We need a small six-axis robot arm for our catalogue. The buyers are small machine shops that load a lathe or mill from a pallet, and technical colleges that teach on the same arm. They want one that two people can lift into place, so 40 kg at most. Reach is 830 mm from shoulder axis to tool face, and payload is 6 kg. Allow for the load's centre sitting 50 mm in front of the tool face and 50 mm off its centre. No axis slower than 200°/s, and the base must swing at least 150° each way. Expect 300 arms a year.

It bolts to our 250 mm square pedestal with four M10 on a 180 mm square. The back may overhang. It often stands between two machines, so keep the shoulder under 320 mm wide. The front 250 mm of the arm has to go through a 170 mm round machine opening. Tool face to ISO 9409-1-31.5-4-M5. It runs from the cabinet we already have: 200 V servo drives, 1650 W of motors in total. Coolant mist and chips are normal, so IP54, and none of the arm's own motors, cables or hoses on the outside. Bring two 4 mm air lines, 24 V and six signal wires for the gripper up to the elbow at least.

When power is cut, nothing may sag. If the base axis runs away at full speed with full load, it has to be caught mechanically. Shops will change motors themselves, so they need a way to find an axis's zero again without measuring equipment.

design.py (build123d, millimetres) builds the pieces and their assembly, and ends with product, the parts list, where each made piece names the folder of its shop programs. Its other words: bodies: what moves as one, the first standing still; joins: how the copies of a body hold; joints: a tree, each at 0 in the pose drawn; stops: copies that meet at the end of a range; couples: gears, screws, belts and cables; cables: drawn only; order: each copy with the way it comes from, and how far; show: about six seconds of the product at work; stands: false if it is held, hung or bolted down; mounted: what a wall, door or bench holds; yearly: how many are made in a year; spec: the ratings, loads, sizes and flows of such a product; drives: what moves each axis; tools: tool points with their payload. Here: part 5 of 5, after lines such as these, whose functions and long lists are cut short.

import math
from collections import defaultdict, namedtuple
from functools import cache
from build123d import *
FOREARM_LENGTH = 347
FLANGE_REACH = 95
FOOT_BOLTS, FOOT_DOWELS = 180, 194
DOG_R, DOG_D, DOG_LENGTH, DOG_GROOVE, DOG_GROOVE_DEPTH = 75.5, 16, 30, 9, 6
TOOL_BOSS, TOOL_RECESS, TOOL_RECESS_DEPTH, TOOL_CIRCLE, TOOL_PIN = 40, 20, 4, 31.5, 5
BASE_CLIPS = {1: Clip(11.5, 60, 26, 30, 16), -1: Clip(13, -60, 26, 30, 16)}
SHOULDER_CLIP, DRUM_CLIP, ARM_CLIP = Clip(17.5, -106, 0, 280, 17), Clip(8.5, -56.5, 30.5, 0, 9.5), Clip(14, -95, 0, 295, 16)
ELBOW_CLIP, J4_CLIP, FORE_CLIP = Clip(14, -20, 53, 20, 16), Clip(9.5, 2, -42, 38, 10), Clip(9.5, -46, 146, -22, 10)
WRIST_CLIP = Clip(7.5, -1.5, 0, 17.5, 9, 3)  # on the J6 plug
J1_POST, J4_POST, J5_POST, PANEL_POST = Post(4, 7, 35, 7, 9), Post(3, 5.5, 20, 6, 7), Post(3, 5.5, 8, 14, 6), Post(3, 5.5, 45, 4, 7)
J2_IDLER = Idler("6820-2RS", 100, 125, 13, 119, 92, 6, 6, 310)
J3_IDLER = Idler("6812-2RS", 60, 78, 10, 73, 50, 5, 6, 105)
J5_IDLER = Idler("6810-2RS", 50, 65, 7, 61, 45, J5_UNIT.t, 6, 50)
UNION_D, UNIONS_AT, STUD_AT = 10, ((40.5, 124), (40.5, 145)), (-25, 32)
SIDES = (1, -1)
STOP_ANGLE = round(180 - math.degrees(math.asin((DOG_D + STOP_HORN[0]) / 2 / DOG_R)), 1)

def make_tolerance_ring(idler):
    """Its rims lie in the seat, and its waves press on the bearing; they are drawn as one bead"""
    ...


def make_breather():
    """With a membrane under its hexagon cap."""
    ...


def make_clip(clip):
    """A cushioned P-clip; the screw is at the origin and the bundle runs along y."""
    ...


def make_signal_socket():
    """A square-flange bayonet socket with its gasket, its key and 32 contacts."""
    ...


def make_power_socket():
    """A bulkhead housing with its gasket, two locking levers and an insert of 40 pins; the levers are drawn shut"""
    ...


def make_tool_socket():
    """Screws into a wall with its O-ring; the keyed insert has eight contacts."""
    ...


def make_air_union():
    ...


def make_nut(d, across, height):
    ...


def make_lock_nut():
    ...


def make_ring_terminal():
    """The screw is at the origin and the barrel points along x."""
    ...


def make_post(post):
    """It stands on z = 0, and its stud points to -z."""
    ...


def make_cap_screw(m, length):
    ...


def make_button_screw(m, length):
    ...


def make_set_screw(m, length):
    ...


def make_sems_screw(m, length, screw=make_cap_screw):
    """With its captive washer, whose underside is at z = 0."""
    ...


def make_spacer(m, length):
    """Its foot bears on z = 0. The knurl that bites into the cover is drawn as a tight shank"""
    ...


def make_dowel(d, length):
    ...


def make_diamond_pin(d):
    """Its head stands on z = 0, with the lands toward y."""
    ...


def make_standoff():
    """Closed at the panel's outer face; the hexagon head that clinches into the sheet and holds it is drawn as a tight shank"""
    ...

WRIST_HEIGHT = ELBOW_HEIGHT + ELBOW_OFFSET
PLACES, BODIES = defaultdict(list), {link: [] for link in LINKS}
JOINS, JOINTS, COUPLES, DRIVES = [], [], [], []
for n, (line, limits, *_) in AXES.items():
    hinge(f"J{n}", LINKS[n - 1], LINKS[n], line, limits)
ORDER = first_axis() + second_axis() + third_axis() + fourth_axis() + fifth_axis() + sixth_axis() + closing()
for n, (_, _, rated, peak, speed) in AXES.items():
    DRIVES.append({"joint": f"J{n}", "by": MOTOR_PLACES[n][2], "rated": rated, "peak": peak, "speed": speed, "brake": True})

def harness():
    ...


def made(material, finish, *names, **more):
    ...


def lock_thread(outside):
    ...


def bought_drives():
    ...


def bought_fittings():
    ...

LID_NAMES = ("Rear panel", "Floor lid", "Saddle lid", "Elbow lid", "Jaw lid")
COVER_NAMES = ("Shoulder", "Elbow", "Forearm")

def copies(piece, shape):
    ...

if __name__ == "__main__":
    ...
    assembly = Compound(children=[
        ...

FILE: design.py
        *copies("Tolerance ring 125", make_tolerance_ring(J2_IDLER)),  # Tolerance ring 125
        *copies("Tolerance ring 78", make_tolerance_ring(J3_IDLER)),  # Tolerance ring 78
        *copies("Tolerance ring 65", make_tolerance_ring(J5_IDLER)),  # Tolerance ring 65
        *copies("Breather", make_breather()),  # Breather
        *copies("Clip 17.5", make_clip(SHOULDER_CLIP)),  # Clip 17.5
        *copies("Clip 14", make_clip(ARM_CLIP)),  # Clip 14
        *copies("Clip 13", make_clip(BASE_CLIPS[-1])),  # Clip 13
        *copies("Clip 11.5", make_clip(BASE_CLIPS[1])),  # Clip 11.5
        *copies("Clip 9.5", make_clip(FORE_CLIP)),  # Clip 9.5
        *copies("Clip 8.5", make_clip(DRUM_CLIP)),  # Clip 8.5
        *copies("Clip 7.5", make_clip(WRIST_CLIP)),  # Clip 7.5
        *copies("J1 post", make_post(J1_POST)),  # J1 post
        *copies("J4 post", make_post(J4_POST)),  # J4 post
        *copies("J5 post", make_post(J5_POST)),  # J5 post
        *copies("Panel post", make_post(PANEL_POST)),  # Panel post
        *copies("Cap screw M3x8", make_cap_screw(3, 8)),  # Cap screw M3x8
        *copies("Cap screw M3x10", make_cap_screw(3, 10)),  # Cap screw M3x10
        *copies("Cap screw M3x12", make_cap_screw(3, 12)),  # Cap screw M3x12
        *copies("Cap screw M3x14", make_cap_screw(3, 14)),  # Cap screw M3x14
        *copies("Cap screw M3x16", make_cap_screw(3, 16)),  # Cap screw M3x16
        *copies("Cap screw M3x20", make_cap_screw(3, 20)),  # Cap screw M3x20
        *copies("Cap screw M3x25", make_cap_screw(3, 25)),  # Cap screw M3x25
        *copies("Cap screw M4x10", make_cap_screw(4, 10)),  # Cap screw M4x10
        *copies("Cap screw M4x12", make_cap_screw(4, 12)),  # Cap screw M4x12
        *copies("Cap screw M4x20", make_cap_screw(4, 20)),  # Cap screw M4x20
        *copies("Cap screw M5x12", make_cap_screw(5, 12)),  # Cap screw M5x12
        *copies("Cap screw M5x14", make_cap_screw(5, 14)),  # Cap screw M5x14
        *copies("Cap screw M5x25", make_cap_screw(5, 25)),  # Cap screw M5x25
        *copies("Cap screw M5x35", make_cap_screw(5, 35)),  # Cap screw M5x35
        *copies("Cap screw M6x16", make_cap_screw(6, 16)),  # Cap screw M6x16
        *copies("Cap screw M8x20", make_cap_screw(8, 20)),  # Cap screw M8x20
        *copies("Button screw M3x6", make_button_screw(3, 6)),  # Button screw M3x6
        *copies("Button screw M3x8", make_button_screw(3, 8)),  # Button screw M3x8
        *copies("Button screw M3x10", make_button_screw(3, 10)),  # Button screw M3x10
        *copies("Button screw M4x8", make_button_screw(4, 8)),  # Button screw M4x8
        *copies("Button screw M4x10", make_button_screw(4, 10)),  # Button screw M4x10
        *copies("Button screw M4x12", make_button_screw(4, 12)),  # Button screw M4x12
        *copies("Earthing spacer M3x3", make_spacer(3, 3)),  # Earthing spacer M3x3
        *copies("Earthing spacer M3x4", make_spacer(3, 4)),  # Earthing spacer M3x4
        *copies("Earthing spacer M4x3", make_spacer(4, 3)),  # Earthing spacer M4x3
        *copies("Earthing spacer M4x5", make_spacer(4, 5)),  # Earthing spacer M4x5
        *copies("Sems screw M3x10", make_sems_screw(3, 10)),  # Sems screw M3x10
        *copies("Sems screw M4x12", make_sems_screw(4, 12)),  # Sems screw M4x12
        *copies("Earth screw M4x8", make_sems_screw(4, 8, make_button_screw)),  # Earth screw M4x8
        *copies("Earth screw M4x12", make_sems_screw(4, 12, make_button_screw)),  # Earth screw M4x12
        *copies("Set screw M3x3", make_set_screw(3, 3)),  # Set screw M3x3
        *copies("Set screw M3x4", make_set_screw(3, 4)),  # Set screw M3x4
        *copies("Set screw M3x6", make_set_screw(3, 6)),  # Set screw M3x6
        *copies("Set screw M2.5x5", make_set_screw(2.5, 5)),  # Set screw M2.5x5
        *copies("Set screw M6x8", make_set_screw(6, 8)),  # Set screw M6x8
        *copies("Diamond pin 3", make_diamond_pin(3)),  # Diamond pin 3
        *copies("Diamond pin 5", make_diamond_pin(5)),  # Diamond pin 5
        *copies("Dowel 5x12", make_dowel(5, 12)),  # Dowel 5x12
        *copies("Dowel 5x20", make_dowel(5, 20)),  # Dowel 5x20
        *copies("Dowel 16x30", make_dowel(DOG_D, DOG_LENGTH)),  # Dowel 16x30
        *copies("Lock nut M4", make_lock_nut()),  # Lock nut M4
        *copies("Standoff", make_standoff()),  # Standoff
        *copies("Union nut", make_nut(UNION_D, 16, 5)),  # Union nut
        *copies("Ring terminal", make_ring_terminal()),  # Ring terminal
        *copies("Air union", make_air_union()),  # Air union
        *copies("Power socket", make_power_socket()),  # Power socket
        *copies("Signal socket", make_signal_socket()),  # Signal socket

        *copies("Tool socket", make_tool_socket()),  # Tool socket
    ])

# Supply, all from the controller's cabinet. Its two-channel stop circuit ramps the drives down, then cuts them, shorts the windings and drops all six brakes:
#   200 V three-phase from six servo drives: 4.4 A rated and 9.5 A peak to J2, 2.8 A and 9.5 A to J1 and J3, 1.2 A and 4 A to J4, J5 and J6:
#     24 of the power socket's 16 A pins, then one screened orange cable (U, V, W, earth; 0.5 mm2, and 0.3 mm2 to J4, J5 and J6) to each motor's plug.
#     Each passes a 10 A coupling behind the panel, and those of J5 and J6 another in the elbow.
#     There their green cables and the tool's cable pass 3 A couplings, each kind with a key of its own.
#     Each drive limits its motor's current and trips on overload.
#   24 V, 1.8 A from the brake outputs: 12 more pins, then a pair in each orange cable to its brake.
#   5 V, 0.6 A and six RS-485 pairs: 16 pins of the signal socket, grey cable, encoder board, then one green cable to each motor's plug.
#     Their screens run from the socket's shell through the board, which is earthed by its four screws, to the plugs.
#   3.6 V from the board's AA lithium cell, through a diode, a resistor and the green cables, keeps the encoders' turn counts.
#   24 V, 2 A and six signals for the tool: 8 pins of the signal socket, black cable, tool socket on the elbow.
#   Earth, 2.5 mm2: from the power socket's leading earth to the panel's stud, and to screws on bare metal in base, shoulder, upper arm, elbow and forearm, one wire a screw.
#     Every cover and lid is earthed through its spacers, whose feet are clamped on faces that are masked for painting.
#     The wrist is earthed by the J6 motor's earth core, through the bare adapter.
#   Air, 6 bar: two blue tubes from the panel to the elbow's top.
# All screws but the earth screws take a sealing thread locker, and the faces of deck, reducers, J2 carrier, housing and hub, J5 input housing and air unions a flange sealant; neither is drawn
product = {
    "name": "Six-axis industrial arm, 830 mm, 6 kg",
    "yearly": 300,
    "pieces": {**made("aluminium A356", "white paint", "Base", "Shoulder", "Upper arm", "Elbow", "Forearm", "Wrist"),
               **made("aluminium 6061-T6", "#e0581c paint", "Deck"),
               **made("aluminium 6061-T6", "white paint", *(f"{name} cover" for name in COVER_NAMES)),
               **made("ABS", "#e0581c plastic", *(f"{name} bezel" for name in COVER_NAMES)),
               **made("foam", "white rubber", *(f"{name} gasket" for name in COVER_NAMES + LID_NAMES)),
               **made("aluminium 5052-H32", "white paint", *LID_NAMES),
               **made("aluminium 6061-T6", "aluminium", "J1 pulley", "J3 pulley", "J4 pulley", "J5 pulley", "Wrist adapter", "J2 stub", "J3 stub", "J5 stub", "J5 input cap"),
               **made("aluminium 7075-T6", "aluminium", "J2 hub", "J2 housing", "J2 adapter", "J5 input housing"),
               **made("aluminium 5052-H32", "aluminium", "Coupling plate", "Coupling bracket"),
               **made("spring steel", "steel", "J2 shim"),
               **made("mild steel S235", "zinc steel", "J1 motor plate", "Motor plate 60", "J4 motor plate", "J5 motor plate"),
               **made("acetal (POM)", "white plastic", "J1 cable tube", "J4 cable tube", "J2 liner", "J3 liner", "J5 liner"),
               **made("TPU", "amber plastic", "Stop buffer"),
               **made("aluminium 6061-T6", "#2b2b2b paint", "Nose sleeve"),
               **made("steel C45", "blackened steel", "Tool flange", "Stop block"),
               **made("steel C45", "blackened steel", "J2 carrier", threads=[lock_thread(True)]),
               **made("steel C45", "blackened steel", "J2 lock ring", threads=[lock_thread(False)]),
               **made("FR4", "green plastic", "Encoder board"),
               **bought_drives(), **bought_fittings()},
    "bodies": BODIES,
    "joins": JOINS,
    "joints": JOINTS,
    "couples": COUPLES,
    "drives": DRIVES,
    "stops": [{"joint": "J1", "at": s * STOP_ANGLE, "between": [f"Dowel {DOG_D}x{DOG_LENGTH}-1", "Stop block-1"]} for s in SIDES],
    "tools": [{"on": "Tool flange-1", "at": [0, -FOREARM_LENGTH - FLANGE_REACH, WRIST_HEIGHT], "payload_kg": 6}],
    "cables": harness(),
    "order": ORDER,
    "stands": False,
    "mounted": ["Base-1"],
    "show": [{"move": {"J1": -55, "J2": -35, "J3": 5, "J5": -60, "J6": 90}, "seconds": 1.3},
             {"move": {"J2": -58, "J3": 8, "J5": -40}, "seconds": 0.7},
             {"move": {"J1": 10, "J2": 10, "J3": 35, "J4": 120, "J5": 65, "J6": -90}, "seconds": 1.4},
             {"move": {"J1": 80, "J2": -55, "J3": 15, "J4": 0, "J5": -50, "J6": -270}, "seconds": 1.4},
             {"move": {"J1": 0, "J2": 0, "J3": 0, "J4": 0, "J5": 0, "J6": 0}, "seconds": 1.4}],
    "spec": {"grams": 36400, "volts": 200, "watts": 1650, "ip": 54, "mates": [["Tool flange-1", f"PCD {TOOL_CIRCLE}"], ["Base-1", f"holes {FOOT_BOLTS}"]]},
}
